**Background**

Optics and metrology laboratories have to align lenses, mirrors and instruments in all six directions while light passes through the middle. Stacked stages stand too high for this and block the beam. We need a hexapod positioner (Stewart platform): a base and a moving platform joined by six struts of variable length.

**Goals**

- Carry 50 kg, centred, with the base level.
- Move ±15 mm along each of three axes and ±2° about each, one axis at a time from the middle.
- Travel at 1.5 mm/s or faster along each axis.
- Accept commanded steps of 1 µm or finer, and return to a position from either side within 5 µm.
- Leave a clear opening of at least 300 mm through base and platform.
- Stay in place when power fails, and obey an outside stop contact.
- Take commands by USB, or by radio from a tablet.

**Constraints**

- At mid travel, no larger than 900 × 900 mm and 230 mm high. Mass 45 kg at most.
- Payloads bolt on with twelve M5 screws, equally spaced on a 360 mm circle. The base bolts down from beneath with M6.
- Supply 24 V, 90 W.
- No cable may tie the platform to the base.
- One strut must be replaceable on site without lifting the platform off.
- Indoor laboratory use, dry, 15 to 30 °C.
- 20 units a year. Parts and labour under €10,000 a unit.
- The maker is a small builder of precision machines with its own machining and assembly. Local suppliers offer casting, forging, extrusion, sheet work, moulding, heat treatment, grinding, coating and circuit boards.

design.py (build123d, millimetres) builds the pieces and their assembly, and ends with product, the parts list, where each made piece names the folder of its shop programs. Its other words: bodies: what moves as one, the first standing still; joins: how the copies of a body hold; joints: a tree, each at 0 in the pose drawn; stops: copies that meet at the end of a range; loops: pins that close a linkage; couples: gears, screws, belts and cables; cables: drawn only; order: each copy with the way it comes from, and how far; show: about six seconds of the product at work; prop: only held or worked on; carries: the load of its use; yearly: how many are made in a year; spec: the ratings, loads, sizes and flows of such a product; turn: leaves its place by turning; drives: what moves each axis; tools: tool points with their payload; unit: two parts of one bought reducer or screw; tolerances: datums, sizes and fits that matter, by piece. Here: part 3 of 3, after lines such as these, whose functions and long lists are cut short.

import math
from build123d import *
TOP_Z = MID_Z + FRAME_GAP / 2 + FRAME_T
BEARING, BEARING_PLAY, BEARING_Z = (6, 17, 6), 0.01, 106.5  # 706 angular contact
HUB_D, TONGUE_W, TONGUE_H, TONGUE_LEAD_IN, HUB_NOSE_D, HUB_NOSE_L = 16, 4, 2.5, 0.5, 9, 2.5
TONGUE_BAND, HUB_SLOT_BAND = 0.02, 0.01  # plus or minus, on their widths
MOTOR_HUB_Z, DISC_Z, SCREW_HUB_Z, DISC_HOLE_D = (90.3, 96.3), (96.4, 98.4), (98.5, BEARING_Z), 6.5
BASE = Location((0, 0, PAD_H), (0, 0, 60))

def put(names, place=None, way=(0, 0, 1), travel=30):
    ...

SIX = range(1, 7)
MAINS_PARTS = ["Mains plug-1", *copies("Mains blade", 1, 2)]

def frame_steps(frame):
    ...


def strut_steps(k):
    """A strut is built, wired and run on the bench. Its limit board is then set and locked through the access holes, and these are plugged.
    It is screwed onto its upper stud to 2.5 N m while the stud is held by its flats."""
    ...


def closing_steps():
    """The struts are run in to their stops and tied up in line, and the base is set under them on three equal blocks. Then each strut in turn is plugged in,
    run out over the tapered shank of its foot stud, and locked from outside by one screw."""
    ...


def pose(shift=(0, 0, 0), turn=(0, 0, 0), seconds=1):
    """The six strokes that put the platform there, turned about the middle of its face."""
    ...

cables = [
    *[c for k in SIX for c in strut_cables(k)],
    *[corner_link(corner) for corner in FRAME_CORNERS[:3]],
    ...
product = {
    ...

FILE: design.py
    # With 90% in the screw and 0.03 N m of drag in nut, bearings and wiper, 400 N takes 0.10 N m and 500 N takes 0.12; at 0.8 A and 90 rpm the motor gives 0.22 N m.
    # The brake alone holds 880 N. The driver stops a strut whose rotor lags its field by more than the peak force explains.
    "drives": [{"joint": f"strut {k}", "by": [f"Motor stator-{k}", f"Motor rotor-{k}"], "rated": 400, "peak": 500, "speed": 1.5, "brake": True} for k in SIX],
    "tools": [{"on": "Frame plate-2", "at": [0, 0, TOP_Z], "payload_kg": 50}],
    "carries": [{"on": ["Frame plate-2"], "newtons": 500}],
    "cables": cables,
    "order": [
        *frame_steps(2), *[s for k in SIX for s in strut_steps(k)], *closing_steps(),
        put(["Tablet case-1", "Tablet-1"], BASE), put(["Mains adapter-1", "Lead ferrite-1"], BASE), put(["Plug boot-1", "Supply plug-1"], BASE), put(MAINS_PARTS, BASE),
    ],
    "show": [pose((0, 0, 15)), pose((0, 0, -15)), pose(turn=(2.5, 0, 0)), pose(turn=(0, 2.5, 0)), pose((15, 0, 0)), pose((0, 15, 0)), pose(turn=(0, 0, 2)), pose()],
    "tolerances": {
        "Coupling disc": {"datums": [[TONGUE_W, TONGUE_W, DISC_Z[0]], [HUB_D / 3, -TONGUE_W / 2, DISC_Z[0] - 1], [-TONGUE_W / 2, HUB_D / 3, DISC_Z[1] + 1]],
                          "features": [{"at": [HUB_D / 3, TONGUE_W / 2, DISC_Z[0] - 1], "place": TONGUE_BAND}, {"at": [TONGUE_W / 2, HUB_D / 3, DISC_Z[1] + 1], "place": TONGUE_BAND}]},
        "Motor hub": {"datums": [[HUB_D / 3, -TONGUE_W / 2, DISC_Z[0] - 1], [TONGUE_W, TONGUE_W, MOTOR_HUB_Z[1]]],
                      "features": [{"at": [HUB_D / 3, TONGUE_W / 2, DISC_Z[0] - 1], "place": HUB_SLOT_BAND}]},
        "Screw hub": {"datums": [[0, HUB_NOSE_D / 2 - 0.5, BEARING_Z], [-TONGUE_W / 2, HUB_D / 3, DISC_Z[1] + 1]],
                      "features": [{"at": [TONGUE_W / 2, HUB_D / 3, DISC_Z[1] + 1], "place": HUB_SLOT_BAND}]},
    },
    "spec": {"grams": 40000, "volts": 24, "watts": 90},
}
